We want our own six-axis handling robot with a hollow wrist, so that the tool's hoses run through the middle and nothing snags. Our customers are machine builders who will bolt it into their tending cells. The first job is phone housings of up to 200 g: lift the finished one out and put the raw one in on the same visit, so it ships with a double vacuum gripper. Cell builders change tools, though, so the arm has to carry 12 kg in all, centred up to 50 mm ahead of the flange and 50 mm to the side. Reach is 1,440 mm from the swivel axis to the wrist centre. It should swivel at least 150 degrees each way, move its three big joints at 180 degrees a second or more and the wrist at 350, and come back to a spot within ±0.1 mm.

It stands on four M16 anchors on a 260 mm square. Tools have a 62 mm pilot, eight M4 screws and a 4 mm dowel on a 56 mm circle, and need 50 mm clear through the middle. The separate cabinet gives 200 V and 1.5 kW. Arm and gripper together must stay under 150 kg. There is coolant mist and there are chips, so IP54. If the control fails, none of the three big joints may swing on past its range. It runs three shifts, so grease and cables must be renewable with the arm still anchored.

We expect 1,200 a year at a middle price: solid, not a showpiece. We are a foundry and machine shop. Our mills have three axes and bore nothing over 100 mm, and we have no gear grinder.

## Design

### What 12 kg at 1,440 mm asks of each joint

The reach is split into 155 mm from swivel to shoulder, 614 mm to the elbow, and 640 mm along the roll line, which lies 200 mm above the elbow: 155 + 614 + √(640² + 200²) = 1,440 mm.

The worst pose is the arm stretched out level. The payload then asks 118 N × 1.43 m = 169 N m of the shoulder. The links add about 339 N m, on estimated masses of 16, 20, 10 and 4 kg at 0.3, 0.7, 1.05 and 1.33 m. A drive gives motor torque × ratio × efficiency (shoulder: 5.4 × 135 × 0.8 = 583 N m), or what its gearing bears if that is less.

| Axis | Must hold, N m | Rated / peak, N m | Speed, °/s | Motor, rpm |
|---|---|---|---|---|
| Swivel | acceleration only | 243 / 747 | 220 | 3,850 of 5,000 |
| Shoulder | 508 | 583 / 1,490 | 200 | 4,500 of 5,000 |
| Elbow | 185 | 245 / 612 | 220 | 3,960 of 5,000 |
| Roll | 21 | 36 / 71 | 410 | 5,530 of 6,000 |
| Bend | 21 | 28 / 56 | 410 | 5,770 of 6,000 |
| Turn | 6 | 12 / 22 | 610 | 5,220 of 6,000 |

### Keeping the middle free and the arm light

| Choice | Taken | Weighed against it |
|---|---|---|
| Turn motor | in the upper arm's bridge, with belt and bevels | On the wrist: a 40 mm square motor doesn't fit the 29.5 mm between the 55 mm hollow shaft and the 114 mm drum |
| Roll motor | beside the bore, driving through a spur pair | On the roll line: it would block the 50 mm bore |
| Shoulder motor | 850 W | The 450 W motor of the other big joints: 2.9 × 135 × 0.8 = 313 N m against 508. A balancing spring would have to make up the rest, and needs room of its own |
| Lower arm | cast aluminium, about 8 kg | Ductile iron: about 13 kg more, which takes 38 of the shoulder's 75 N m in hand |
| Harness at the big joints | looped past them | Through the joints: motor and input gear stand on each axis and fill it |

### The three big joints

Each is a bought cycloidal reducer whose own bearings carry the next link. Its case and carrier sit in machined seats. Five of the six are over 100 mm across, so the mill interpolates these instead of boring them.

Nine M10 bolts tie the shoulder's carrier to the lower arm, six at 56 mm radius and three at 34. At 30 kN each and a friction of 0.15 they hold 2.0 kN m against the 1.49 peak. Bare heads would press on the aluminium with 30,000 / 106 = 283 MPa, more than it bears. Hardened washers bring that down to 188. The joint needs 30 × 1.49 / 1.97 = 23 kN a bolt, and a warm test must show that the aluminium keeps that much.

### The hollow wrist

The roll motor drives a 1:50 strain wave unit, then a 42:68 spur pair onto a hollow shaft. The upper arm opens into a fork. One cheek holds an 18:19 belt and a 1:80 strain wave unit for bend. The other holds the turn drive's 18:90 belt. In the wrist itself follow bevels, 14:23, and a 12-tooth pinion on a 75-tooth hollow gear, 1:51 in all. The pinion's shaft lies 43.5 mm to the side, clear of the bore.

Without a gear grinder, the three larger spur wheels are hobbed last from tempered steel and then only nitrided. They aren't quenched once they have teeth, so they keep their shape. Eccentrics close both spur meshes. The roll pair keeps 0.06 mm of backlash at 51 mm radius, or 4 arcmin. Turn keeps about 5 arcmin, bevels included.

The fork's bridge is plain underneath, because stiffening beads there would take 3 mm of the bore. It is a closed box of about 160 × 50 mm, with walls mostly of 5 mm or more that thin to 3 at the roof's front edge. Counted as 4 mm all round, they give it a twisting constant of about 4 × 8,000² × 4 / 420 = 2.4 million mm⁴. The bend drive's peak of 56 N m twists its 112 mm width by 56,000 × 112 / (26,000 × 2.4 million) = 0.0001 rad. That is 0.02 mm at the wrist, 220 mm further on.

### When the control fails

At swivel, shoulder and elbow a steel pin in a polyurethane sleeve meets a cast lug. The swivel stops at 171 degrees, 1 past its limit; the elbow both ways and the shoulder forward stop 3 degrees past theirs. The swivel's 20 mm pin stands 46 mm free and the shoulder's 16 mm pin 35 mm, so that they bend and brake a runaway arm. I estimate 520 J and 320 J. Backward, the lower arm comes down on a 50 × 40 mm polyurethane buffer.

### What the shop makes

At 1,200 a year, patterns and gravity dies pay; pressure dies would not.

| Pieces | Material | Process, and what it asks |
|---|---|---|
| Base, turret | ductile iron | sand cast, milled; drafted walls, and lugs tough enough for the stops |
| Lower arm, elbow housing, upper arm | aluminium A356 | cored sand castings, sent out for T6, then milled |
| Wrist body | aluminium A356 | gravity die round a sand core, T6, milled |
| Side covers, elbow cover, connector box | aluminium A356 | gravity die, faced; no cores |
| Roll pinion, roll gear, ring gear | 42CrMo4 | turned, hobbed, sent out for nitriding |
| Roll shaft, guide pipe, tool flange | steel C45 | turned; seal tracks hardened and ground |
| Roll retainer, wrist nose | aluminium 6061 | turned from tube |
| Hood, harness cover, caps, motor plates | sheet steel | laser cut, some rolled or bent |
| Gripper head and holders | aluminium 6061 | milled from flat bar |
| Cover gaskets; bungs | nitrile; foam | die cut; moulded |

Motors, reducers, ground bevels, bearings, seals, belts, connectors and vacuum parts are bought.

### Cables, hoses and the gripper

One harness runs from base to elbow. It rolls round the base's pedestal on a 106 mm radius to take up the swivel, then loops outside in 44 mm sleeves. The wrist motors have a lead of their own, wound round the roll shaft. Two 6 mm vacuum hoses go through the bore to the gripper.

Each gripper side has two 22 mm cups. At 0.8 bar of vacuum they pull at most 2 × 30.4 = 61 N on a housing that weighs 2 N. Both sides face the same way, their middles 124 mm apart. They can swap housings on one visit if these are narrower than that and the machine has room beside the nest, which the buyer has to confirm. The ejector and its valves sit on a pad on the elbow housing, which shortens the hoses.

### Assembly and service

1. Bolt the swivel reducer into the turret, then the turret to the base from below, on a turning stand.
2. Add the shoulder drive and the lower arm.
3. Build the elbow with its roll drive on the bench, bolt it on, and add the upper arm.
4. Set the wrist body in the fork and fit the bend unit, turn gears and flange.
5. Feed in the harness, then fit wrist motors, gripper, connector plate and covers.

The harness's plugs pass the turret's slot and the elbow's 40 mm hole, and the bushes, bungs and grommets that close on it are split. It can therefore be renewed with the turret on. Fresh swivel grease goes in on top and drives the old out at the foot's front edge.

### Check against the brief

- **Payload, 12 kg:** met for holding, on estimated link masses; the shoulder has 75 N m in hand. Heating over three shifts is to be tested, because the big motors give rated torque without end only up to 1,500 rpm.
- **Reach:** met, 1,440 mm.
- **Swivel:** met, ±170 degrees; the softer stop it needs may take up to 20 of them each way, which leaves the 150 asked for.
- **Speeds:** the gearing gives 200 degrees a second at the slowest big joint and 410 at the slowest wrist axis. Missed by the sum, and to be tested, at full load and full stretch: lifting at 180 degrees a second there takes 508 × 3.14 / 0.8 = 2.0 kW for a moment, more than the cabinet's 1.5. The motor's own losses come on top, so the controller, which isn't in the model yet, must slow the arm to cap what drives, brakes and valves draw together at 1,500 W. That keeps this lift below 1,500 × 0.8 / 508 = 2.36 rad/s, or 135 degrees a second. Reaching 180 there takes a cabinet of more than 2.0 kW, which the buyer has to agree to.
- **Return within ±0.1 mm:** missed at the gripper's cups until the roll pair's backlash is cut, and to be tested. Roll backlash alone is 0.12 mm at 100 mm from the roll line, or ±0.06. At the gripper's cups, 246 mm out with the wrist bent square, it is 0.29 mm, or ±0.145. That misses wherever the load doesn't keep the teeth on one side, so the roll pair needs a sprung gear or a closer mesh.
- **Anchors, tool face:** met, with four 18 mm holes on a 260 mm square, and a 62 mm pilot, eight M4 threads and a 4 mm dowel on a 56 mm circle.
- **50 mm clear through the middle:** met in the roll shaft, wrist and flange, and by the drawing in the fork. The bridge's underside lies 25 mm above the roll line, as cast and with nothing in hand, so it is to be gauged on the first castings, and the core set higher if it comes out low.
- **Mass:** met, 131.5 kg with gripper and valves.
- **Cabinet, 1.5 kW:** to be kept by that cap of 1,500 W, in that lift and in every other move, once the controller has it; to be tested. The motors' ratings add up to 2,250 W, so they can't all work at full power together.
- **IP54:** to be tested. Lip seals, gaskets, foam bungs and a membrane vent are there for it.
- **Runaway:** missed at swivel and elbow until their stops are changed, and to be tested at all three joints. A swivel runaway at full reach puts an estimated 5,300 N m through the shoulder reducer and lower arm, above their rating, and the root of the pin's boss may yield locally. The swivel needs a softer stop with a longer braking way, worked out to keep all three within their strength; its range has 20 degrees each way to spare for that. Afterwards the pin is renewed, and turret, lower arm and both reducers are inspected. The elbow's pins are sized for its drive's peak torque, and don't brake by bending. They must be replaced by stops that do brake. At both joints the new stops must take the arm's energy at full speed and load, and the drive's peak torque pushing on all the way, which is still to be worked out. So is the shoulder's case: its 320 J cover the arm's motion, not the drive's 1,490 N m pushing on against pin or buffer.
- **Service while anchored:** met, but two jobs are slow. The two strain wave units have no grease nipples and must be opened for fresh grease, and the wrist motors' lead is wound on the roll shaft, which has to come out of the elbow to renew it.
- **Price:** not costed; castings, machining and bought drives must be, at 1,200 a year, before release.

Two more weak spots stay open. Near the ends of travel the harness bends tighter than I'd like: about 33 mm radius against 40 at the swivel, and 57 and 36 against 68 at shoulder and elbow. The loops must be led wider, or get cables made for these radii. Its life needs a flex test. And the pad takes 10 kg of equipment, but at full stretch with full payload that adds 84 N m and takes the shoulder to 592, just over its rating. The 75 N m in hand bear only 8.9 kg there, so the pad's load must come down or the motor grow.

### Stops that can't yet take a runaway

The model that follows still has the old stops at swivel and elbow. The new ones hold up its release, and so do the shoulder's missing sum and the roll pair's backlash.

design.py (build123d, millimetres) builds the pieces and their assembly, and ends with product, the parts list, where each made piece names the folder of its shop programs. Its other words: bodies: what moves as one, the first standing still; joins: how the copies of a body hold; joints: a tree, each at 0 in the pose drawn; couples: gears, screws, belts and cables; order: each copy with the way it comes from, and how far; show: about six seconds of the product at work; stands: false if it is held, hung or bolted down; mounted: what a wall, door or bench holds; yearly: how many are made in a year; spec: the ratings, loads, sizes and flows of such a product; turn: leaves its place by turning; drives: what moves each axis; tools: tool points with their payload; harnesses: wires and cables with their ends, holds and runs, cut to length. Part 1 of 5:

FILE: design.py
"""Six-axis handling robot with a hollow wrist: 12 kg payload, 1,440 mm reach, with a double vacuum gripper.

Each link is drawn in its own frame, with its joint at the origin, x forward, y to the robot's left and z up.
A spot is a pair of the two coordinates across an axis: (y, z) along X, (x, z) along Y, (x, y) along Z.
An outline is a band laid anticlockwise round circles (a, b, radius); a negative radius makes a hollow curve.
"""

import math
from bisect import bisect
from collections import namedtuple
from functools import cache
from itertools import accumulate, cycle

from build123d import *


def ring(count, circle, start=0, centre=(0, 0), step=None):
    """Spots on a bolt circle."""
    turns = [math.radians(start + k * (step or 360 / count)) for k in range(count)]
    return [(centre[0] + circle / 2 * math.cos(t), centre[1] + circle / 2 * math.sin(t)) for t in turns]


def polar(radius, angle, centre=(0, 0)):
    return ring(1, 2 * radius, angle, centre)[0]


def grid(first, second):
    return [(a, b) for a in first for b in second]


def oblong(a0, a1, b0, b1, r):
    return [(a0 + r, b0 + r, r), (a1 - r, b0 + r, r), (a1 - r, b1 - r, r), (a0 + r, b1 - r, r)]


def moved(spots, to):
    return [(s[0] + to[0], s[1] + to[1], *s[2:]) for s in spots]


def grown(outline, by):
    return [(a, b, r + by) for a, b, r in outline]


# The shop's mill has three axes and bores up to 100 mm: larger seats are interpolated, and seats that face apart take two set-ups
# Machined features. way is the side from which the tool comes, level the coordinate of the face on which it starts.
Flat = namedtuple("Flat", "way level outline stock", defaults=[3])
Bore = namedtuple("Bore", "way level spots d floor cored fit", defaults=[0, None])
Pocket = namedtuple("Pocket", "way level outline floor")
BackFace = namedtuple("BackFace", "way level spot d bore")
BackSeat = namedtuple("BackSeat", "way level spot outline bore")
Slot = namedtuple("Slot", "way level spots d floor")
Holes = namedtuple("Holes", "way level spots d depth kind through", defaults=["drill", False])

# ---------------------------------------------------------------- axes

SHOULDER = (155, 450)
LOWER_ARM, ROLL_OFFSET, UPPER_ARM, FLANGE_OFFSET = 614, 200, 640, 100
ORIGIN, ELBOW_AT, ROLL_AT, BEND_AT = (0, 0), (0, LOWER_ARM), (0, ROLL_OFFSET), (UPPER_ARM, 0)
WRIST_BORE = 50
BASE_TURN = -131
POSE = {"swivel": 81, "shoulder": 13, "elbow": -2, "roll": -43, "bend": -41, "turn": 0}
LIMITS = {"swivel": (-170, 170), "shoulder": (-90, 155), "elbow": (-85, 150), "roll": (-180, 180), "bend": (-135, 135), "turn": (-360, 360)}
SPEEDS = {"swivel": 220, "shoulder": 200, "elbow": 220, "roll": 410, "bend": 410, "turn": 610}

# ---------------------------------------------------------------- shop sizes

DRAFT, STOCK, REAM_STOCK, SEAM, DISC_CUTTER = 2, 3, 0.2, 37, 5
SLOPE, DRILL_POINT = math.tan(math.radians(DRAFT)), math.tan(math.radians(20))
PITCH = {3: 0.5, 4: 0.7, 5: 0.8, 6: 1, 8: 1.25, 10: 1.5, 12: 1.75, 16: 2}
CLEAR = {3: 3.4, 4: 4.5, 5: 5.5, 6: 6.6, 8: 9, 10: 11, 16: 18}
COUNTERBORE = {3: 6, 4: 8, 5: 9.5, 6: 11, 8: 15, 10: 18}
HEAD = {3: (5.5, 2.5), 4: (7, 3), 5: (8.5, 4), 6: (10, 5), 8: (13, 6), 10: (16, 8)}
PLAY, PRESS, BOND, O_RING_LEAD = 0.04, 0.02, 0.05, 5
LeadIn = namedtuple("LeadIn", "length width angle")
FIT, O_RING = LeadIn(0.5, 0.5, 45), LeadIn(1.5, 1.5 * math.tan(math.radians(30)), 30)
EDGE_BREAK = 0.3  # on every cut edge that a hand meets: milled on the large castings, brushed on the large sheet pieces; small pieces are tumbled
NIP = 0.15  # what clamps a bearing ring stands this far off its housing, so that its screws pull on the ring
HOME_PIN = 6  # with a joint at zero, a gauge pin of this size lies in a notch of each of its two links
EARTH_SCREW, EARTH_LUG, EARTH_WASHER = 4, 0.8, 0.8  # each earth wire has a ring lug and a screw of its own, on a bare machined face
SEALING_CAP = (38, 4)


def earth_holes(way, level, spots):
    return Holes(way, level, spots, EARTH_SCREW, 8, "tap")


def home_notch(way, level, floor, radius, angle, centre=ORIGIN):
    return Slot(way, level, [polar(radius + out, angle, centre) for out in (HOME_PIN, 0)], HOME_PIN, floor)


# ---------------------------------------------------------------- bought drive units

Cycloidal = namedtuple("Cycloidal", "d pilot circle bolt hub hub_circle hub_bolt back flange nose out motor")
RV42 = Cycloidal(159, 136, 147, 6, 118, 94, 10, 24, 20, 34, 41, 42)
RV60 = Cycloidal(183, 160, 171, 6, 140, 112, 10, 24, 20, 34, 41, 42)
RV25 = Cycloidal(133, 113, 123, 5, 96, 76, 8, 22, 18, 33, 40, 63)
CASE_BOLTS, GEAR_BOLT_SINK = 16, 7.5
Servo = namedtuple("Servo", "side length pilot pilot_length circle bolt bolts flange shaft shaft_length key tap tap_depth seal", defaults=[None])
SERVO_850 = Servo(100, 210, 80, 6, 115, 6, 4, 12, 19, 35, 6, 5, 12, seal=(21, 35, 7))
SERVO_450 = SERVO_850._replace(length=165)
SERVO_200 = Servo(60, 120, 50, 3, 70, 5, 4, 7, 14, 23, 5, 5, 10, seal=(16, 24, 4))
SERVO_150 = Servo(40, 120, 30, 2.5, 46, 4, 2, 6, 8, 14.5, 3, 3, 8)
WAVE_D, WAVE_PILOT, WAVE_CIRCLE, WAVE_FLANGE, WAVE_NOSE = 79, 63, 71, 7, 20
WAVE_HUB, WAVE_HUB_CIRCLE, WAVE_OUT, WAVE_CAM, WAVE_WASHER = 38, 27, 24, 3, (5.5, 18, 2)
RATIOS = {"swivel": 105, "shoulder": 135, "elbow": 108, "roll": 50, "bend": 80}
REDUCER_TORQUES = {"swivel": (412, 1029), "shoulder": (600, 1500), "elbow": (245, 612), "roll": (34, 44), "bend": (35, 56)}  # N m without end, and at peak
MOTOR_TORQUES = {"Shoulder motor": (5.4, 13.8), "Main motor": (2.9, 8.9), "Roll motor": (0.64, 1.9), "Wrist motor": (0.48, 1.43)}
# The large motors give their rated torque without end up to 1,500 rpm, and are wound for 5,000: at 0.56 and 0.64 N m/A they induce 153 V at full axis speed.
MOTOR_RPM = {"Shoulder motor": 5000, "Main motor": 5000, "Roll motor": 6000, "Wrist motor": 6000}
MOTOR_AMPS = {"Shoulder motor": 9.6, "Main motor": 4.5, "Roll motor": 1.6, "Wrist motor": 1.4}
TURN_TORQUES = (12, 22)  # the amplifier's limits at the flange
EFFICIENCY, WAVE_EFFICIENCY = 0.8, 0.7


def case_spots(unit, centre=ORIGIN):
    return ring(CASE_BOLTS, unit.circle, 180 / CASE_BOLTS, centre)


def hub_spots(unit, centre=ORIGIN):
    """Three bolts between each two planet gears."""
    return [polar(part * unit.hub_circle / 2, middle + turn, centre) for middle in (60, 180, 300) for part, turn in ((1, -13), (0.6, 0), (1, 13))]


def motor_spots(motor, centre=ORIGIN):
    return ring(motor.bolts, motor.circle, 45, centre)


# ---------------------------------------------------------------- end stops: a sleeved steel pin meets a cast lug just past the controller's limits

# Every pin holds its drive's peak torque. Those of swivel and shoulder are tough and stand free, so that they bend and brake a runaway arm:
# 520 J in 27 degrees of bend and at 38 kN at most on the swivel, 320 J in 32 degrees and at 30 kN on the shoulder. A bent pin is pulled and renewed.
Stop = namedtuple("Stop", "pin sunk proud sleeve bore lug")  # the sleeve is stretched onto the pin's tip
SWIVEL_PIN, SHOULDER_PIN, ELBOW_STOP = Stop(20, 50, 46, 28, 19.4, 23), Stop(16, 50, 35, 22, 15.4, 32), Stop(16, 25, 20, 22, 15.4, 24)
STOP_SLEEVE = 20
OVERRUN = 3  # degrees from limit to stop at shoulder and elbow; the swivel's one lug serves both ways, which leaves it 1 degree
FORWARD_PIN, ELBOW_PINS = (139, 106), [(92, 260), (92, 222)]  # radius and angle on the lower arm
BUFFER, BUFFER_STUD = (50, 40), (10, 15)  # the lower arm comes down on it behind, and squeezes it by 36% from full speed


def stop_lug(stop, pin, limit, centre, root):
    """The outline of the lug that a pin meets beyond one limit of its joint."""
    radius, angle = pin
    beyond = math.copysign(OVERRUN + math.degrees(math.asin((stop.sleeve + stop.lug) / 2 / radius)), limit)
    return [(*polar(r, angle - limit - beyond, centre), stop.lug / 2) for r in (root, radius)]


# ---------------------------------------------------------------- base

FOOT, FOOT_HEIGHT, ANCHOR_SQUARE = 300, 18, 260
DRUM_R, DRUM_TOP, DRUM_WALL, BASE_FLOOR = 143, 175, 8, FOOT_HEIGHT
TURRET_FACE = DRUM_TOP + 2
SWIVEL_SEAL = (270, 276, 5)  # it sits in the drum's rim, and its lip runs on the turret's face
SWIVEL_HOME, SHOULDER_HOME = (DRUM_R, -45), (99, 10)  # radius and angle of the home notches
PEDESTAL_TOP = TURRET_FACE - RV42.out
PEDESTAL_PLATE, PEDESTAL_ROOT, PEDESTAL_WAIST = 22, 90, 62  # the pedestal flares into the floor
# Fresh grease goes in on top of the swivel reducer and drives the old down through it, out of a planet gear's pocket, to a plug in the foot's front edge
DRAIN_WAY, DRAIN, DRAIN_FACE = (48, 0), (0, FOOT_HEIGHT / 2), FOOT / 2 - 1.5
NECK_END, NECK_HALF, NECK_TOP = -172, 104, 138
BOX_END, BOX_HALF, BOX_TOP = -258, 122, 134
BOX_OUTLINE = oblong(-BOX_HALF, BOX_HALF, 2, BOX_TOP, 11)
BOX_WINDOW = oblong(-80, 80, 18, 120, 12)
BOX_SCREWS = grid((-92, 92), (36, 102))
PANEL_SCREWS = grid((-110, 110), (14, 122))
PANEL, BREATHER, BREATHER_FACE = 4, (-222, 0), BOX_TOP - 2
BASE_EARTHS, PLATE_EARTH = earth_holes("-X", NECK_END, grid((62, 46), (110,))), (106, 44)
STOP_LUG_TOP, PLINTH_TOP, NECK_RIBS = 168, 154, (-66, -46, 46, 66)
LOOP_R = 106  # the harness rolls round the pedestal on this radius
BRIDGE_PITCH, BRIDGE_HEIGHT, SLEEVE, SLEEVE_LIFT, CLIP_BAND = 44, 6, 45, 5, 1
BRACKET_PITCH, BRACKET_TILT, BRACKET_HEEL, BRACKET_FOOT, BRACKET_TONGUE, BRACKET_HALF, BRACKET_SHEET = 24, 35, 8, 21, 37, 18, 4
BRACKET_KNEE = (BRACKET_FOOT - BRACKET_SHEET * math.tan(math.radians(BRACKET_TILT / 2)), BRACKET_SHEET)
BASE_BRIDGE = 140
BUSH_BORE, BUSH_HALF, BUSH_RIM = 17, 10, 2  # a split rubber bush in each sleeve holder grips the wires


def bridge_spots(centre, angle):
    return ring(2, BRIDGE_PITCH, angle, centre)


ANCHOR_HOLES = Holes("+Z", FOOT_HEIGHT, grid(*[(-ANCHOR_SQUARE / 2, ANCHOR_SQUARE / 2)] * 2), CLEAR[16], FOOT_HEIGHT, through=True)
LOCATING_HOLES = Holes("-Z", 0, grid((98,), (-134, 134)) + grid((134,), (-98, 98)), 12, FOOT_HEIGHT, "ream", True)
PEDESTAL_CUTS = [Holes("-Z", PEDESTAL_TOP - PEDESTAL_PLATE - 6, hub_spots(RV42), COUNTERBORE[10], 6, "flat"),
                 Holes("-Z", PEDESTAL_TOP - PEDESTAL_PLATE, hub_spots(RV42), CLEAR[10], PEDESTAL_PLATE + 5, through=True)]
BASE_CUTS = [
    Flat("-Z", 0, oblong(-180, 156, -156, 156, 4)),
    LOCATING_HOLES,
    Holes("-Z", 0, bridge_spots(polar(LOOP_R, BASE_BRIDGE), BASE_BRIDGE + 90), 4, BASE_FLOOR, "tap", True),
    Flat("+Z", DRUM_TOP, [(0, 0, DRUM_R + 3)]),
    Bore("+Z", DRUM_TOP, [ORIGIN], SWIVEL_SEAL[1], DRUM_TOP - SWIVEL_SEAL[2], SWIVEL_SEAL[0], FIT),
    home_notch("+Z", DRUM_TOP, DRUM_TOP - 10, *SWIVEL_HOME),
    Bore("+Z", PEDESTAL_TOP + 5, [ORIGIN], RV42.hub, PEDESTAL_TOP, fit=FIT),
    Holes("+Z", PEDESTAL_TOP, [DRAIN_WAY], 11, PEDESTAL_TOP - DRAIN[1] + 1),
    Flat("-X", NECK_END, oblong(-NECK_HALF - 6, NECK_HALF + 6, -4, NECK_TOP + 4, 4), 6),
    Holes("-X", NECK_END, BOX_SCREWS, 6, 12, "tap"),
    BASE_EARTHS,
    Holes("+X", FOOT / 2, [DRAIN], 13, FOOT / 2 - DRAIN_FACE, "flat"),
    Holes("+X", DRAIN_FACE, [DRAIN], 8.5, DRAIN_FACE - DRAIN_WAY[0] - 2),
    Holes("+X", DRAIN_FACE, [DRAIN], 10, 13, "tap"),
]

BOX_CUTS = [
    Flat("+X", NECK_END, grown(BOX_OUTLINE, 2)),
    Holes("+X", NECK_END, BOX_SCREWS, CLEAR[6], 8, through=True),
    Flat("-X", BOX_END, grown(BOX_OUTLINE, 2)),
    Holes("-X", NECK_END - 8, BOX_SCREWS, 13, 1, "flat"),
    Holes("-X", BOX_END, PANEL_SCREWS, 5, 10, "tap"),
    Holes("+Z", BOX_TOP, [BREATHER], 18, BOX_TOP - BREATHER_FACE, "flat"),
    Holes("+Z", BREATHER_FACE, [BREATHER], 8, 5, "tap", True),
]

# ---------------------------------------------------------------- turret

DECK, WELL_FLOOR = 206, 192
SWIVEL_MOTOR_FACE = TURRET_FACE + RV42.motor
DISC_R, DISC_FACE, DISC_BACK, SHOULDER_SEAT = 100, -50, 5, -34
SHOULDER_MOTOR_FACE, SHOULDER_MOTOR_BOSS = SHOULDER_SEAT + RV60.motor, 138
COWL = [(186, -88, 134, -126, 130, 2, 2), (240, -84, 166, -114, 138, 2.1, 2.2), (290, -72, 194, -88, 138, 2.2, 2.6),
        (335, -42, 214, -60, 128, 2.3, 3.4), (390, 30, 234, -46, 100, 2.4, 4.5), (450, 72, 246, -44, 54, 2.5, 5)]
COWL_WALL, HUMP_WALL = 8, 20  # the hump on the right carries the shoulder disc
COWL_RIM = Plane((240, 10, 420), z_dir=(-0.5, 0.34, 1))
SWIVEL_STOP, SWIVEL_STOP_FACE = (162, 0), PLINTH_TOP + 3 + SWIVEL_PIN.proud
LUG = oblong(78, 136, 216, 236, 8)
LEVEL_TOP = 560
LEVEL_PAD = oblong(100, 150, 510, LEVEL_TOP + STOCK, 5)
SLOT_R = 17
CABLE_SLOT = [(-LOOP_R, y, SLOT_R) for y in (38, -34)]  # the motors' plugs pass it
LAND, LAND_X = DECK - 3, -LOOP_R - SLOT_R - 7  # a machined strip beside the slot
TURRET_EARTHS = earth_holes("+Z", LAND, grid((LAND_X,), (4, -8, -20, -32)))
# The swivel loop's upper end is tied to a hanger on the bench. The hanger goes down through the slot, and is screwed on from above
HANGER_SHEET, HANGER_SPAN, HANGER_SCREWS, HANGER_TIE, BUNDLE_R = 2, (14, 42), grid((LAND_X,), (21, 35)), (35, 160), 11
HANGER_HEEL, HANGER_FACE, HANGER_END = LAND_X - 6, -LOOP_R - BUNDLE_R, HANGER_TIE[1] - 13
HANGER_SLOTS = [[(HANGER_TIE[0] + y, HANGER_TIE[1] + z, 1.5) for y in (-3, 3)] for z in (-7, 7)]
LUG_REACH, LUG_HOLES, LUG_RECESS = 182, grid((107,), (-162, 162)), [(91, -169, 6), (123, -169, 6), (107, -143, 6)]
LUG_THREADS, LUG_RECESS_FLOOR = Holes("-Z", 218, LUG_HOLES, 12, 16, "tap", True), 231
DECK_BUNG, DECK_BUNG_AT, DECK_WAY, DECK_BUNG_SLOPE, DECK_BUNDLE, SPOUT_BUNDLE, SQUEEZE = 20, 192, (-LOOP_R, -16), 50, 21, 16, 1.5  # foam round the harness
OUTLET = (-36, -152)
BACK_STOP, BACK_STOP_FACE, BACK_STOP_BOSS = (32, -104), 276, 96  # the buffer's seat, and the boss that leads the wall round it
FORWARD_LUG = stop_lug(SHOULDER_PIN, FORWARD_PIN, LIMITS["shoulder"][1], SHOULDER, DISC_R - 4)
COWL_RIDGE = [(52, 268, 11), (98, 228, 11)]
SWIVEL_NIPPLE, SWIVEL_VENT, SHOULDER_VENT = (0, 60), (0, -60), polar(60, 90, SHOULDER)
HOOD_R, HOOD_FOOT, HOOD_SHEET, HOOD_PLATE, HOOD_POST = 196, 180, 1.5, 4, 55
HOOD_TOP = DECK - 2 + HOOD_POST + CLIP_BAND
HOOD_START, HOOD_NOSE = 140, 64
HOOD_POSTS = [(-100, 72), (-78, -96)]
TURRET_CUTS = [
    Flat("+Z", LEVEL_TOP, oblong(96, 154, -52, 8, 4)),
    Bore("+Z", BACK_STOP_FACE + BUFFER[1], [BACK_STOP], BUFFER[0] + 8, BACK_STOP_FACE),
    Holes("+Z", BACK_STOP_FACE, [BACK_STOP], BUFFER_STUD[0], BUFFER_STUD[1] + 3, "tap"),
    Pocket("+Z", DECK + 3, oblong(LAND_X - 22, LAND_X + 12, -43, 47, 8.5), LAND),
    Holes("+Z", LAND, HANGER_SCREWS, 4, 8, "tap"),
    TURRET_EARTHS,
    Pocket("+Z", 234, LUG_RECESS, LUG_RECESS_FLOOR),
    Holes("+Z", DECK + 4, HOOD_POSTS, 16, 6, "flat"),
    Holes("+Z", DECK - 2, HOOD_POSTS, 6, 10, "tap"),
    Pocket("+Z", DECK + 1, oblong(OUTLET[0] - 12, OUTLET[0] + 34, OUTLET[1] - 23, OUTLET[1] + 23, 8.5), DECK - 6),
    Holes("+Z", DECK - 6, ring(2, BRACKET_PITCH, 90, OUTLET), 4, 8, "tap"),
    Flat("-Z", TURRET_FACE, [(0, 0, DRUM_R + 4), (*OUTLET, 52)], 6),
    Bore("-Z", SWIVEL_STOP_FACE - STOCK, [SWIVEL_STOP], SWIVEL_PIN.sleeve + 2, SWIVEL_STOP_FACE),
    Bore("-Z", TURRET_FACE, [ORIGIN], RV42.pilot, TURRET_FACE + RV42.back + 2, 72, O_RING),
    Bore("-Z", TURRET_FACE + RV42.back + 2, [ORIGIN], SERVO_450.pilot, SWIVEL_MOTOR_FACE + STOCK + 1, 72, FIT),
    BackFace("-Z", SWIVEL_MOTOR_FACE, ORIGIN, 140, SERVO_450.pilot),
    Holes("-Z", TURRET_FACE + RV42.back + 2, [*motor_spots(SERVO_450), SWIVEL_NIPPLE, SWIVEL_VENT], 6, RV42.motor - RV42.back - 2, "tap", True),
    Holes("-Z", TURRET_FACE, case_spots(RV42), RV42.bolt, 12, "tap"),
    Holes("-Z", SWIVEL_STOP_FACE, [SWIVEL_STOP], SWIVEL_PIN.pin, SWIVEL_PIN.sunk, "ream"),
    LUG_THREADS,
    home_notch("-Z", TURRET_FACE, TURRET_FACE + 10, *SWIVEL_HOME),
    Flat("-Y", DISC_FACE, [(*SHOULDER, DISC_R)]),
    Bore("-Y", DISC_FACE, [SHOULDER], RV60.d + 2, SHOULDER_SEAT, RV60.pilot - 8),
    Bore("-Y", SHOULDER_SEAT, [SHOULDER], RV60.pilot, SHOULDER_SEAT + RV60.back + 2, 72, O_RING),
    Bore("-Y", SHOULDER_SEAT + RV60.back + 2, [SHOULDER], SERVO_850.pilot, SHOULDER_MOTOR_FACE + STOCK + 1, 72, FIT),
    Holes("-Y", SHOULDER_SEAT, case_spots(RV60, SHOULDER), RV60.bolt, 12, "tap"),
    home_notch("-Y", DISC_FACE, DISC_FACE + 10, *SHOULDER_HOME, SHOULDER),
    Bore("+Y", SHOULDER_MOTOR_FACE + STOCK, [SHOULDER], 140, SHOULDER_MOTOR_FACE, 72),
    Bore("+Y", SHOULDER_MOTOR_FACE, [SHOULDER], SERVO_850.pilot, SHOULDER_MOTOR_FACE - O_RING_LEAD, 72, O_RING),
    Holes("+Y", SHOULDER_MOTOR_FACE, motor_spots(SERVO_850, SHOULDER), 6, 10, "tap"),
    Holes("+Y", SHOULDER_MOTOR_FACE, [SHOULDER_VENT], 6, 16, "tap", True),
]

# ---------------------------------------------------------------- lower arm

ARM_PARTING, ARM_WALL = -112, 7
ARM = [(-20, -70, 72, -119, -68, 5, 4), (35, -94, 76, -124, -66, 5, 4), (80, -113, 48, -136, -70, 5, 4.5), (120, -123, 14, -150, -78, 5, 5),
       (160, -127, -8, -161, -85, 5, 5), (215, -128, -21, -166, -91, 5, 5), (310, -127, -26, -166, -95, 5, 5),
       (420, -126, -25, -166, -97, 5, 5), (470, -120, -13, -166, -97, 5, 5), (520, -101, 12, -166, -97, 5, 5),
       (570, -73, 41, -165, -99, 5, 5), (616, -52, 52, -164, -102, 5, 5)]
HUB_R, HUB_FACE, HUB_BACK, HUB_CAP = 96, -62, -118, -128
SHOULDER_OUT = SHOULDER_SEAT - RV60.out
ELBOW_SEAT = -60
ELBOW_OUT, ELBOW_MOTOR_FACE = ELBOW_SEAT - RV25.out, ELBOW_SEAT + RV25.motor
TOP_R, TOP_FACE, TOP_BACK = 58, -95, -168
HUB_FLANGE, TOP_FLANGE = SHOULDER_OUT - 19, ELBOW_OUT - 18  # under the bolt heads
SHOULDER_CAP, ELBOW_CAP, CAP_SHEET, NIPPLE_WELL = 134, 93, 2, 14
HUB_WALL, HUB_PAD_R, HUB_PAD_RUN, HUB_PAD_RISE = 8, 72, 48, 24  # the wall under the shoulder cap, and its run-out into the arm's wall
HUB_INSIDE = HUB_CAP + CAP_SHEET + HUB_WALL
HUB_RIBS, HUB_RIDGE, DUCT_BOSS, ELBOW_HOME = (SHOULDER_HOME[1], -45, -85), [(42, 71, 7), (2, 106, 6)], (-42, 84), (75, 180)
SHOULDER_WASHER, ELBOW_WASHER = (10.5, 18, 1.6), (8.4, 15, 1.6)  # hardened, under the hub bolts
DUCT_X, DUCT_FLOOR, DUCT_LID = -75, -132, -186
DUCT = [(-57, 122, 24), (200, 225, -250), (200, 405, -250), (-57, 508, 24), (200, 405, 300), (200, 225, 300)]
DUCT_RIBS = oblong(DUCT_X - 41, DUCT_X + 41, 240, 390, 5)
DUCT_SCREWS = grid((DUCT_X - 34, DUCT_X + 34), (254, 376))
DUCT_HOLDERS = [(DUCT_X, 240), (DUCT_X, 390)]
DUCT_FROM, DUCT_TO, DUCT_HALF, DUCT_LEG, LEG_SLANT, DUCT_SHEET, HEM, HEM_WIDTH = 194, 438, 46, 24, 14, 1.5, 8, 70
LEG_LAND = 1  # the slant of the harness cover's legs starts clear of the bend
DUCT_MIDDLE = (DUCT_X, 315)
DUCT_EARTHS = earth_holes("-Y", DUCT_FLOOR, ring(2, 12, 0, DUCT_MIDDLE))
CORE_HOLES, CORE_HOLE_FACE, CORE_HOLE_FLOOR = [(DUCT_X, 200), DUCT_MIDDLE, (DUCT_X + 2, 430)], -99, -104  # each is bored for a sealing cap
SHOULDER_STOP, SHOULDER_STOP_FACE = polar(*FORWARD_PIN), -34 - SHOULDER_PIN.proud
ELBOW_STOPS, ELBOW_STOP_FACE = [polar(*pin, ELBOW_AT) for pin in ELBOW_PINS], -82


def cap_spots(cap, centre=ORIGIN):
    return ring(3, 0.7 * cap, 0, centre)


def hub_cuts(centre, cap, face, wall, reducer_face):
    """The recess for the cap over the hub's bolts, and the grease way from a sunk nipple."""
    return [Bore("-Y", face - 4, [centre], cap + 1, face + CAP_SHEET),
            Holes("-Y", face + CAP_SHEET, cap_spots(cap, centre), 4, wall, "tap", True),
            Holes("-Y", face, [centre], 16, NIPPLE_WELL, "flat"),
            Holes("-Y", face + NIPPLE_WELL, [centre], 5, reducer_face - face - NIPPLE_WELL, through=True),
            Holes("-Y", face + NIPPLE_WELL, [centre], 6, 10, "tap")]


LOWER_ARM_CUTS = [
    Flat("+Y", HUB_FACE, [(0, 0, HUB_R + 7)]),
    Bore("+Y", HUB_FACE, [ORIGIN], RV60.pilot + 4, SHOULDER_OUT + 5, RV60.hub - 12),
    Bore("+Y", SHOULDER_OUT + 5, [ORIGIN], RV60.hub, SHOULDER_OUT, fit=FIT),
    Holes("+Y", SHOULDER_OUT, hub_spots(RV60), CLEAR[10], SHOULDER_OUT - HUB_FLANGE + 2, through=True),
    Flat("+Y", TOP_FACE, [(*ELBOW_AT, TOP_R + 9)]),
    Bore("+Y", TOP_FACE + STOCK, [polar(*ELBOW_HOME, ELBOW_AT)], 28, TOP_FACE),
    Bore("+Y", TOP_FACE, [ELBOW_AT], RV25.hub, ELBOW_OUT, fit=FIT),
    Holes("+Y", ELBOW_OUT, hub_spots(RV25, ELBOW_AT), CLEAR[8], ELBOW_OUT - TOP_FLANGE + 2, through=True),
    Bore("+Y", SHOULDER_STOP_FACE + STOCK, [SHOULDER_STOP], SHOULDER_PIN.sleeve + 2, SHOULDER_STOP_FACE),
    Holes("+Y", SHOULDER_STOP_FACE, [SHOULDER_STOP], SHOULDER_PIN.pin, SHOULDER_PIN.sunk, "ream"),
    Bore("+Y", CORE_HOLE_FACE + 12, CORE_HOLES, SEALING_CAP[0] + 4, CORE_HOLE_FACE, 30),
    Bore("+Y", CORE_HOLE_FACE, CORE_HOLES, SEALING_CAP[0], CORE_HOLE_FLOOR, 30, FIT),
    Bore("+Y", ELBOW_STOP_FACE + STOCK, ELBOW_STOPS, ELBOW_STOP.sleeve + 2, ELBOW_STOP_FACE),
    Holes("+Y", ELBOW_STOP_FACE, ELBOW_STOPS, ELBOW_STOP.pin, ELBOW_STOP.sunk, "ream"),
    home_notch("+Y", HUB_FACE, HUB_FACE - 10, *SHOULDER_HOME),
    home_notch("+Y", TOP_FACE, TOP_FACE - 10, *ELBOW_HOME, ELBOW_AT),
    Holes("-Y", HUB_CAP - 3, hub_spots(RV60), SHOULDER_WASHER[1] + 1, HUB_FLANGE - HUB_CAP + 3, "flat"),
    Holes("-Y", TOP_BACK, hub_spots(RV25, ELBOW_AT), ELBOW_WASHER[1] + 0.5, TOP_FLANGE - TOP_BACK, "flat"),
    *hub_cuts(ORIGIN, SHOULDER_CAP, HUB_CAP, HUB_WALL, SHOULDER_OUT),
    *hub_cuts(ELBOW_AT, ELBOW_CAP, TOP_BACK, ARM_WALL - CAP_SHEET, ELBOW_OUT),
    Flat("-Y", DUCT_LID, grown(DUCT_RIBS, 2)),
    Holes("-Y", DUCT_LID, DUCT_SCREWS, 4, 10, "tap"),
    Bore("-Y", DUCT_FLOOR - 3, DUCT_HOLDERS, 30, DUCT_FLOOR),
    Holes("-Y", DUCT_FLOOR, DUCT_HOLDERS, 4, 8, "tap", True),
    Pocket("-Y", DUCT_FLOOR - 3, moved(oblong(-14, 14, -24, 24, 10.5), DUCT_MIDDLE), DUCT_FLOOR),
    DUCT_EARTHS,
]

# ---------------------------------------------------------------- elbow housing

BARREL_R, BARREL_BACK, BARREL_FRONT, COLLAR = 78, 70, 240, 260
ELBOW_R, ELBOW_FACE, ELBOW_BULKHEAD = 76, -86, -14
NECK = [(0, 0, ELBOW_R - 1.5), (211, 141, 24), (100, 170, 20), (46, 96, -26)]
NECK_PADS = [(113, 10), (156, 53)]
ROLL_MODULE, ROLL_GEAR, ROLL_PINION = 1.5, 68, 42
ROLL_DRIVE_ANGLE = 234
ROLL_DRIVE = polar(ROLL_MODULE * (ROLL_GEAR + ROLL_PINION) / 2, ROLL_DRIVE_ANGLE, ROLL_AT)
GEAR_CASE = [(*ROLL_AT, BARREL_R - 6), (*ROLL_DRIVE, 43), (0, 101, 12)]
MOTOR_NOOK = [(0, 0, 72), (190, 136, 20), (60, 220, 20), (-90, 60, 30)]
NECK_ROOM = [(94, 40, 14), (176, 122, 12), (176, 164, 12), (132, 164, 10), (104, 76, -12)]
GEAR_FLOOR, GEAR_COVER = 100, 10
GEAR_COVER_SCREWS = ring(6, 132, ROLL_DRIVE_ANGLE + 42, ROLL_AT, 55.2)
# The gear cover swings on its dowel, and an eccentric in a slot sets the roll gears' backlash before the cover's screws are tightened.
GEAR_COVER_PIN, ROLL_ECCENTRIC = ring(2, 132, ROLL_DRIVE_ANGLE + 70, ROLL_AT, 220)
ECCENTRIC_PIN, ECCENTRIC_SUNK, ECCENTRIC_CAM, THROW, THROW_STOCK = 8, 6, 12, 0.15, 0.25
ROLL_BEARING, ROLL_BEARING_AT, GEAR_BEARING = (90, 130, 16), 226, (80, 100, 10)
ROLL_SEAT, RETAINER_SCREWS = ROLL_BEARING[1] + 0.06, ring(8, 142, 22.5)
SIDE_BOX, SIDE_FACE, SIDE_CROWN = [(100, 126, 26), (178, 130, 30), (166, 210, 42), (102, 224, 28)], -112, -156
SIDE_WINDOW = [(136, 122, 12), (178, 131, 21), (166, 210, 33), (136, 231, 12)]
SIDE_SCREWS = [(160, 106), (202, 160), (191, 236), (110, 246), (80, 186)]
INLET_ANGLE, SPOUT_MOUTH, SPOUT_LEAN = 54, 132, 4  # the halves of the cover's die shut on each other in the leaning plane of the spout's mouth
INLET = polar(172, INLET_ANGLE)
ELBOW_VENT, ROLL_NIPPLE = (-55, 0), (ROLL_BEARING_AT + ROLL_BEARING[2] / 2, ROLL_OFFSET)
PAD_TOP, PAD_SCREWS = 286, grid((128, 188), (-26, 26))
LEAD_WAY, GROMMET, CLIP_SPOT, CLIP_FACE = (136, 96), 40, (152, 190), -80  # the plugs pass the grommet's hole
ELBOW_EARTHS = earth_holes("-Y", SIDE_FACE, grid((102,), (184, 196, 208, 220)))
ELBOW_CUTS = [
    Flat("-Y", ELBOW_FACE, [(0, 0, ELBOW_R + 2)]),
    Bore("-Y", ELBOW_FACE, [ORIGIN], RV25.d + 3, ELBOW_SEAT, RV25.pilot - 8),
    Bore("-Y", ELBOW_SEAT, [ORIGIN], RV25.pilot, ELBOW_SEAT + RV25.back + 2, 96, O_RING),
    Bore("-Y", ELBOW_BULKHEAD - 1, [ORIGIN], SERVO_450.pilot, ELBOW_MOTOR_FACE + STOCK + 1, 72, FIT),
    Holes("-Y", ELBOW_SEAT, case_spots(RV25), RV25.bolt, 13, "tap"),
    Flat("-Y", SIDE_FACE, grown(SIDE_BOX, 2)),
    Holes("-Y", SIDE_FACE, SIDE_SCREWS + ring(2, BRACKET_PITCH, INLET_ANGLE + 90, INLET), 4, 9, "tap"),
    ELBOW_EARTHS,
    Holes("-Y", CLIP_FACE, [CLIP_SPOT], 6, 8, "tap", True),
    Holes("-Y", -BARREL_R, [ROLL_NIPPLE], 9.5, 1, "flat"),
    Holes("-Y", 1 - BARREL_R, [ROLL_NIPPLE], 5, BARREL_R - 1 - ROLL_BEARING[1] / 2, through=True),
    Holes("-Y", 1 - BARREL_R, [ROLL_NIPPLE], 6, 7, "tap"),
    home_notch("-Y", ELBOW_FACE, ELBOW_FACE + 10, *ELBOW_HOME),
    Bore("+Y", ELBOW_MOTOR_FACE + STOCK, [ORIGIN], 136, ELBOW_MOTOR_FACE, 72),
    Bore("+Y", ELBOW_MOTOR_FACE, [ORIGIN], SERVO_450.pilot, ELBOW_MOTOR_FACE - O_RING_LEAD, 72, O_RING),
    Holes("+Y", ELBOW_MOTOR_FACE, motor_spots(SERVO_450), 6, 12, "tap"),
    Holes("+Y", ELBOW_MOTOR_FACE, [ELBOW_VENT], 5, RV25.motor - RV25.back - 2, through=True),
    Holes("+Y", ELBOW_MOTOR_FACE, [ELBOW_VENT], 6, 10, "tap"),
    Pocket("-X", BARREL_BACK - STOCK, [(*ROLL_AT, BARREL_R + 2), *grown(GEAR_CASE[1:], 2)], BARREL_BACK),
    Bore("-X", BARREL_BACK, [ROLL_AT], 110, GEAR_FLOOR, 90),
    Bore("-X", BARREL_BACK, [ROLL_DRIVE], 70, GEAR_FLOOR - 1),
    Bore("-X", GEAR_FLOOR, [ROLL_AT], GEAR_BEARING[1] + BOND, GEAR_FLOOR + 10.5, 90, FIT),
    Holes("-X", BARREL_BACK, GEAR_COVER_SCREWS, 5, 12, "tap"),
    Holes("-X", BARREL_BACK, [GEAR_COVER_PIN], 5, 9, "ream"),
    Holes("-X", BARREL_BACK, [ROLL_ECCENTRIC], ECCENTRIC_PIN, ECCENTRIC_SUNK + 0.5, "ream"),
    Holes("-X", BARREL_BACK, [ROLL_ECCENTRIC], 4, 18, "tap"),
    Flat("+X", BARREL_FRONT, [(*ROLL_AT, BARREL_R + 2)]),
    Bore("+X", BARREL_FRONT, [ROLL_AT], ROLL_SEAT, ROLL_BEARING_AT, 118, FIT),  # a slip fit; the retainer clamps the ring
    Holes("+X", BARREL_FRONT, [(y, z + ROLL_OFFSET) for y, z in RETAINER_SCREWS], 5, 10, "tap"),
    Flat("+Z", PAD_TOP, oblong(110, 206, -44, 44, 4), 5),
    Holes("+Z", PAD_TOP, PAD_SCREWS, 6, 10, "tap"),
]

ELBOW_COVER_CUTS = [
    Flat("+Y", SIDE_FACE, oblong(40, 212, 80, 256, 20), 1.5),
    Holes("+Y", SIDE_FACE, SIDE_SCREWS, CLEAR[4], 5, through=True),
    Holes("-Y", SIDE_FACE - 5, SIDE_SCREWS, 8.5, 1, "flat"),
]

# ---------------------------------------------------------------- upper arm

CHEEK = [(*BEND_AT, 55), (416, -112, 200), (350, 62, 24), (318, -4, 16), (416, -94, -100)]
CHEEK_IN, CHEEK_FLOOR, CHEEK_FACE, CHEEK_RIM, COVER_FACE = 60.5, 66, 82, 4.5, 88
COLLAR_R, COLLAR_WALL = 76, 20
GASKET, GASKET_FITTED, GASKET_HOLE = 1, 0.8, 4.2
ROOT = [(270, -74.5, 74.5, -74.5, 74.5, 2, 2), (295, -71, 76, -76, 76, 2.2, 2.2), (330, -52, 79, -78, 78, 2.7, 2.7),
        (370, -20, 82, -79, 79, 3.4, 3.4), (420, 12, 82, -79, 79, 4, 4)]
BRIDGE_UNDER, BRIDGE_END = WRIST_BORE / 2, 506  # plain underneath, to keep the bore clear
CHEEK_PAD, CHEEK_PAD_FACE = 494, -20
ARM_BOLTS, ARM_WASHER, ARM_DOWEL, ARM_DOWEL_AT = ring(7, 72, 156, step=38), (6.4, 12, 1.6), (8, 16), polar(36, 55)
ARM_SEAT, ARM_SEAT_FACE = [(0, 0, 43.5), (19, 1.5, 25.5), (-19, 1.5, 25.5)], COLLAR + COLLAR_WALL - 2  # under the washers, cut through the bore
CABLE_WAY = (0, 37)
BELT_PITCH, BEND_BELT, TURN_BELT, MOTOR_TEETH, BEND_TEETH, TURN_TEETH = 3, 441, 696, 18, 19, 90  # HTD 3M
MOTOR_HEIGHT, MOTOR_ROOM, MOTOR_WINDOW = 52, 56, 21.5


def taut(belt, teeth):
    """Where a wrist motor stands when its belt is taut."""
    free, step = belt - BELT_PITCH * (teeth + MOTOR_TEETH) / 2, BELT_PITCH * (teeth - MOTOR_TEETH) / math.pi
    centres = (free + math.sqrt(free ** 2 - 2 * step ** 2)) / 4
    return round(UPPER_ARM - math.sqrt(centres ** 2 - MOTOR_HEIGHT ** 2), 1), MOTOR_HEIGHT


BEND_MOTOR, TURN_MOTOR = taut(BEND_BELT, BEND_TEETH), taut(TURN_BELT, TURN_TEETH)
PLATE_SCREWS, MOTOR_PLATE = [(31, -8), (-31, 0)], 2.5  # a key reaches the front screw between the belt's two strands
PLATE_PAD = [(-33, 0, 10), (-18, -16, 6.5), (18, -16, 6.5), (33, -8, 10), (18, 16, 6.5), (-18, 16, 6.5)]
CHEEK_EARTHS = earth_holes("+Y", CHEEK_FLOOR, grid((333,), (14, 26, 38)))
BEND_SEAT, BEND_BOSS, BEND_BOSS_R, BEND_CORE, COLLAR_CORE = 60, 50, 42, 56, 44
ROLL_HOME, BEND_HOME = (77, 180), 59
STEADY_BEARING = (55, 72, 9)
COVER_SCREWS = [(312, -13.5), (343, 80), (418, 83.4), (528, 67.5), (606, 56), (690, 6), (650, -49.4), (572, -32), (494, -9), (416, 10.6)]


def motor_window(motor):
    x, z = motor
    return oblong(x - MOTOR_WINDOW, x + MOTOR_WINDOW, z - MOTOR_WINDOW, z + MOTOR_WINDOW, 4)


UPPER_ARM_CUTS = [
    Flat("-X", COLLAR, [(0, 0, COLLAR_R + 2)]),
    Bore("-X", COLLAR, [ORIGIN], ROLL_BEARING[0], COLLAR + 4, COLLAR_CORE, FIT),
    Bore("-X", COLLAR + 4, [ORIGIN], WRIST_BORE + 1, ARM_SEAT_FACE + DISC_CUTTER + 1, COLLAR_CORE),
    BackSeat("-X", ARM_SEAT_FACE, ORIGIN, ARM_SEAT, WRIST_BORE + 1),
    Holes("-X", COLLAR + 4, [ARM_DOWEL_AT], ARM_DOWEL[0], ARM_DOWEL[1] / 2 + 0.5, "ream"),
    Holes("-X", COLLAR + 4, ARM_BOLTS, CLEAR[6], COLLAR_WALL - 4, through=True),
    Holes("-X", COLLAR + 4, [CABLE_WAY], 12, COLLAR_WALL + 2, "flat"),
    home_notch("-X", COLLAR, COLLAR + 10, *ROLL_HOME),
    *[cut for way, motor in (("+Y", BEND_MOTOR), ("-Y", TURN_MOTOR)) for side in [1 if way == "+Y" else -1] for cut in (
        Flat(way, side * CHEEK_FACE, grown(CHEEK, 3)),
        Pocket(way, side * (CHEEK_FLOOR + 1.5), moved(PLATE_PAD, motor), side * CHEEK_FLOOR),
        Holes(way, side * CHEEK_FLOOR, moved(PLATE_SCREWS, motor), 4, CHEEK_FLOOR - MOTOR_ROOM, "tap", True),
        Holes(way, side * CHEEK_FACE, COVER_SCREWS, 4, 9, "tap"))],
    Pocket("+Y", CHEEK_FLOOR + 1.5, oblong(327, 354, 8, 44, 5.5), CHEEK_FLOOR),
    CHEEK_EARTHS,
    Bore("+Y", CHEEK_FLOOR + 1.5, [BEND_AT], WAVE_D + 2, BEND_SEAT, BEND_CORE),
    Bore("+Y", BEND_SEAT, [BEND_AT], WAVE_PILOT, BEND_BOSS - 1, BEND_CORE, FIT),
    Holes("+Y", BEND_SEAT, ring(6, WAVE_CIRCLE, 30, BEND_AT), 4, BEND_SEAT - BEND_BOSS, "tap", True),
    home_notch("+Y", CHEEK_FACE, CHEEK_IN - 1, BEND_HOME, 0, BEND_AT),
    Bore("-Y", -CHEEK_FLOOR - 1.5, [BEND_AT], STEADY_BEARING[1] + BOND, 2 - CHEEK_IN, BEND_CORE, FIT),
    Holes("-Z", CHEEK_PAD_FACE, grid((CHEEK_PAD,), (-68, 68)), 4, 6, "tap"),
]


def cheek_cover_cuts(side):
    outside, inside = ("+Y", "-Y")[::side]
    return [Flat(inside, side * CHEEK_FACE, grown(CHEEK, 2), 1.5),
            Holes(inside, side * CHEEK_FACE, COVER_SCREWS, CLEAR[4], COVER_FACE - CHEEK_FACE, through=True),
            Holes(outside, side * COVER_FACE, COVER_SCREWS, 8, 3, "flat")]


# ---------------------------------------------------------------- wrist

WRIST_R, WRIST_BACK, WRIST_FRONT, NOSE_END = 57, 46, 74, 96
EAR_R, ACCESS_FACE = 46, -43
EAR = [(0, 0, EAR_R), (58, -18, 10), (58, 18, 10)]
EAR_IN, EAR_LEFT, EAR_RIGHT, CARTRIDGE_FACE = 26, 47, -59.5, -57.5  # the machined wrist stays 3 clear of the cast fork
BEND_OUT = BEND_SEAT - WAVE_OUT
RING_TEETH, LAY_TEETH, LAY_SHIFT = 75, 12, 0.45  # module 1
LAYSHAFT = (-(RING_TEETH + LAY_TEETH) / 2, 0)
# The layshaft comes with its bearings in an eccentric sleeve, which is turned to set the ring gear's backlash and locked by a set screw.
LAY_SLEEVE_D, LAY_SLEEVE_AT, LAY_SLEEVE_BACK = 21, (LAYSHAFT[0], THROW), 17
LAY_LOCK, LAY_LOCK_FACE, LAY_WAIST, LAY_WAIST_SPAN = (35, LAYSHAFT[0]), 32, 19.5, (31, 39)
GEAR_ROOM, LAY_BACK, BEVEL_ROOM = 57, 19, SEALING_CAP[0]
FLANGE_BEARING, FLANGE_BEARING_AT = (70, 86, 8), 72
CROSS_BEARING, LAY_BEARING, LAY_NEEDLES = (12, 24, 6), (8, 19, 6), (10, 14, 12)
NOSE_SCREWS, CARTRIDGE_SCREWS = [polar(49, angle) for angle in (0, 60, 120, 152, 208, 240, 300)], ring(4, 46, 45)
# Grease goes in over the ring gear, along a drilled way to the bevel pair, and out at the access plug.
WRIST_NIPPLE, GREASE_WAY = (64, 0), (-33.5, -14)

WRIST_CUTS = [
    Flat("+X", WRIST_FRONT, [(0, 0, WRIST_R + 2)]),
    Bore("+X", WRIST_FRONT, [ORIGIN], 80, GEAR_ROOM, 48),
    Bore("+X", WRIST_FRONT, [ORIGIN], FLANGE_BEARING[1], FLANGE_BEARING_AT, 80, FIT),
    Bore("+X", GEAR_ROOM, [ORIGIN], 57, WRIST_BACK - 2, 48),
    Bore("+X", GEAR_ROOM, [ORIGIN], 63, GEAR_ROOM - 7, 57, FIT),
    Bore("+X", WRIST_FRONT, [LAY_SLEEVE_AT], LAY_SLEEVE_D, LAY_SLEEVE_BACK, fit=FIT),
    Holes("+X", GEAR_ROOM, [GREASE_WAY], 5, GEAR_ROOM - 9, through=True),
    Holes("+X", WRIST_FRONT, NOSE_SCREWS, 4, 10, "tap"),
    Flat("-Y", CARTRIDGE_FACE, grown(EAR, 1), CARTRIDGE_FACE - EAR_RIGHT),
    Bore("-Y", CARTRIDGE_FACE, [ORIGIN], BEVEL_ROOM, 1 - EAR_IN, fit=FIT),
    Holes("-Y", CARTRIDGE_FACE, CARTRIDGE_SCREWS, 3, 9, "tap"),
    Holes("-Y", EAR_IN, ring(6, WAVE_HUB_CIRCLE), COUNTERBORE[5], 5, "flat"),
    Bore("+Y", EAR_LEFT, [ORIGIN], WAVE_PILOT + 3, BEND_OUT + 2),
    Bore("+Y", BEND_OUT + 2, [ORIGIN], WAVE_HUB, BEND_OUT, fit=FIT),
    Holes("+Y", BEND_OUT, ring(6, WAVE_HUB_CIRCLE), CLEAR[5], 5, through=True),
    Holes("+Y", WRIST_R, [(BEND_HOME, 0)], HOME_PIN, 3, "flat"),
    Holes("-X", -EAR_R, [LAYSHAFT], 18, EAR_R + ACCESS_FACE, "flat"),
    Holes("-X", ACCESS_FACE, [LAYSHAFT], 16, 3 - ACCESS_FACE - BEVEL_ROOM / 2, "tap", True),
    Holes("+Z", LAY_LOCK_FACE + 8, [LAY_LOCK], 8, 8, "flat"),
    Holes("+Z", LAY_LOCK_FACE, [LAY_LOCK], 6, LAY_LOCK_FACE - LAY_WAIST / 2, "tap", True),
    Holes("+Z", WRIST_R + 5, [WRIST_NIPPLE], 11, 1, "flat"),
    Holes("+Z", WRIST_R + 4, [WRIST_NIPPLE], 5, 22, through=True),
    Holes("+Z", WRIST_R + 4, [WRIST_NIPPLE], 6, 8, "tap"),
]

# ---------------------------------------------------------------- turned pieces: corners (radius, z) and a chamfer


def chamfered(profile):
    out = []
    for before, corner, after in zip(profile[-1:] + profile[:-1], profile, profile[1:] + profile[:1]):
        if len(corner) == 2:
            out.append(corner)
            continue
        for other in (before, after):
            part = corner[2] / math.dist(corner[:2], other[:2])
            out.append((corner[0] + (other[0] - corner[0]) * part, corner[1] + (other[1] - corner[1]) * part))
    return out


def slip(d):
    """The radius of a shaft that slides into a bore of this size."""
    return (d - PLAY) / 2


def tip(module, teeth, shift=0):
    return module * (teeth / 2 + 1 + shift)


# No spur wheel is quenched once it has teeth: each is hobbed last, on its ground bore, from steel that comes hardened and tempered, and is only nitrided.
# The layshaft's small solid pinion is case-hardened, and its journals are then ground true to its pitch circle.
# Each gear's teeth are thinned by this part of the module, and an eccentric closes each mesh until its tightest tooth just runs free.
BACKLASH = 0.02
HOLLOW, PIPE = WRIST_BORE / 2, 55
ROLL_SHAFT_AT, ROLL_GEAR_AT, PIPE_AT, ROLL_FACE = 106, 83, 56, 12
ROLL_GEAR_SCREWS = ring(6, 65)
ROLL_WAIST, WAIST_SPAN, ROLL_PILOT = 29, (16, 114), 76
ROLL_SHAFT = chamfered([(HOLLOW, 0, 0.5), (slip(ROLL_PILOT), 0, 0.5), (slip(ROLL_PILOT), WAIST_SPAN[0]), *[(ROLL_WAIST, z) for z in WAIST_SPAN],
                        (50, WAIST_SPAN[1]), (50, 120), (slip(90), 120), (slip(90), 158 - NIP, 0.5), (HOLLOW, 158 - NIP, 0.5)])
ROLL_SHAFT_CUTS = [Holes("+Z", 158, ARM_BOLTS, 6, 16, "tap"), Holes("+Z", 158, [CABLE_WAY], 12, 44, through=True),
                   Holes("+Z", 158, [ARM_DOWEL_AT], ARM_DOWEL[0], ARM_DOWEL[1] / 2, "ream"), Holes("-Z", 0, ROLL_GEAR_SCREWS, 5, 11, "tap")]
ROLL_GEAR_BLANK = chamfered([(PIPE / 2, 0, 0.5), (tip(ROLL_MODULE, ROLL_GEAR), 0), (tip(ROLL_MODULE, ROLL_GEAR), ROLL_FACE), (42.5, ROLL_FACE), (42.5, 17),
                             (40.005, 17), (40.005, 27, 0.5), (ROLL_PILOT / 2, 27, 0.5), (ROLL_PILOT / 2, 23), (PIPE / 2, 23)])
ROLL_GEAR_CUTS = [Holes("-Z", 0, ROLL_GEAR_SCREWS, CLEAR[5], 23, through=True)]
ROLL_PINION_BLANK = chamfered([(5, 2), (WAVE_HUB / 2, 2), (WAVE_HUB / 2, 0, 0.5), (tip(ROLL_MODULE, ROLL_PINION), 0),
                               (tip(ROLL_MODULE, ROLL_PINION), ROLL_FACE + 2), (5, ROLL_FACE + 2)])
ROLL_PINION_CUTS = [Holes("+Z", 14, ring(6, WAVE_HUB_CIRCLE), COUNTERBORE[5], 5, "flat"), Holes("+Z", 9, ring(6, WAVE_HUB_CIRCLE), CLEAR[5], 7, through=True)]
GUIDE_PIPE = chamfered([(HOLLOW, 0, 1), (slip(PIPE), 0, 0.8), (slip(PIPE), 24), (38, 24), (38, 27), (slip(PIPE), 27), (slip(PIPE), 49.5, 0.5), (HOLLOW, 49.5, 0.5)])
GUIDE_PIPE_CUTS = [Holes("+Z", 27, ROLL_GEAR_SCREWS, CLEAR[5], 3, through=True)]
SEAL_SLEEVE = chamfered([(45, 0, 0.5), (50, 0), (50, 18, 1), (45, 18, 0.5)])
RETAINER = chamfered([(ROLL_SEAT / 2, 2), (ROLL_SEAT / 2, NIP, 0.5), (BARREL_R, NIP, 0.5), (BARREL_R, 18, 1), (56, 18), (56, 16), (60, 16), (60, 2, 0.5)])
RETAINER_CUTS = [Holes("+Z", 18, RETAINER_SCREWS, COUNTERBORE[5], 6, "flat"), Holes("+Z", 12, RETAINER_SCREWS, CLEAR[5], 12, through=True),
                 home_notch("+Z", 18, 8, *ROLL_HOME)]
ADAPTER_LENGTH = 14
ADAPTER = chamfered([(25, 0, 0.5), (WAVE_D / 2, 0, 0.5), (WAVE_D / 2, ADAPTER_LENGTH, 0.5), (25, ADAPTER_LENGTH, 0.5)])
ADAPTER_CUTS = [Holes("-Z", 0, ring(6, WAVE_CIRCLE, 30), 9, 4.5, "flat"), Holes("-Z", 4.5, ring(6, WAVE_CIRCLE, 30), CLEAR[4], 9.5, through=True),
                Holes("-Z", 0, motor_spots(SERVO_200), 5, ADAPTER_LENGTH, "tap", True)]
COVER_BACK = BARREL_BACK - GEAR_COVER
GEAR_COVER_OUTLINE = [(*ROLL_AT, BARREL_R - 1), (*ROLL_DRIVE, 42)]
GEAR_NIPPLE, GEAR_VENT = polar(47, 80, ROLL_AT), polar(47, 305, ROLL_AT)
ROLL_CAM, ECCENTRIC_TOP = polar(THROW, ROLL_DRIVE_ANGLE + 90, ROLL_ECCENTRIC), GEAR_COVER + 4
ECCENTRIC = chamfered([(CLEAR[4] / 2, -ECCENTRIC_SUNK), (slip(ECCENTRIC_PIN), -ECCENTRIC_SUNK, 0.5), (slip(ECCENTRIC_PIN), 0), (ECCENTRIC_CAM / 2 + THROW_STOCK, 0),
                       (ECCENTRIC_CAM / 2 + THROW_STOCK, ECCENTRIC_TOP, 0.8), (CLEAR[4] / 2, ECCENTRIC_TOP)])
ECCENTRIC_CUTS = [Slot("+Z", ECCENTRIC_TOP, [(x, -8), (x, 8)], 6, GEAR_COVER + 0.5) for x in (-8, 8)]  # flats for a 10 mm spanner
GEAR_COVER_CUTS = [
    Bore("-X", COVER_BACK, [ROLL_AT], 60, BARREL_BACK + 0.5),
    Bore("-X", COVER_BACK, [ROLL_AT], 72, COVER_BACK + 8, 60, FIT),
    Bore("-X", COVER_BACK, [ROLL_DRIVE], WAVE_PILOT, BARREL_BACK + 0.5, fit=FIT),
    Holes("-X", COVER_BACK, GEAR_COVER_SCREWS, CLEAR[5], GEAR_COVER, through=True),
    Holes("-X", COVER_BACK, [GEAR_COVER_PIN], 5, GEAR_COVER, "ream", True),
    Pocket("-X", COVER_BACK, [(*spot, ECCENTRIC_CAM / 2) for spot in ring(2, 2, ROLL_DRIVE_ANGLE + 90, ROLL_CAM)], BARREL_BACK + 0.5),
    Holes("-X", COVER_BACK, ring(6, WAVE_CIRCLE, 30, ROLL_DRIVE), 4, GEAR_COVER, "tap", True),
    Holes("-X", COVER_BACK, [GEAR_NIPPLE, GEAR_VENT], 6, GEAR_COVER, "tap", True),
]

# HTD 3M belts, 9 wide
BELT_WIDTH, BELT_BACK, PULLEY_AT, PULLEY_WIDTH = 9, 1.2, 71, 10
GROOVE, GROOVE_DEPTH, GROOVE_END, MOUTH, MOUTH_OUT, KEYWAY = 2, 1.25, 0.3, 2.5, 0.5, 5.4


def pulley_r(teeth):
    return round(teeth * BELT_PITCH / math.tau - 0.38, 2)
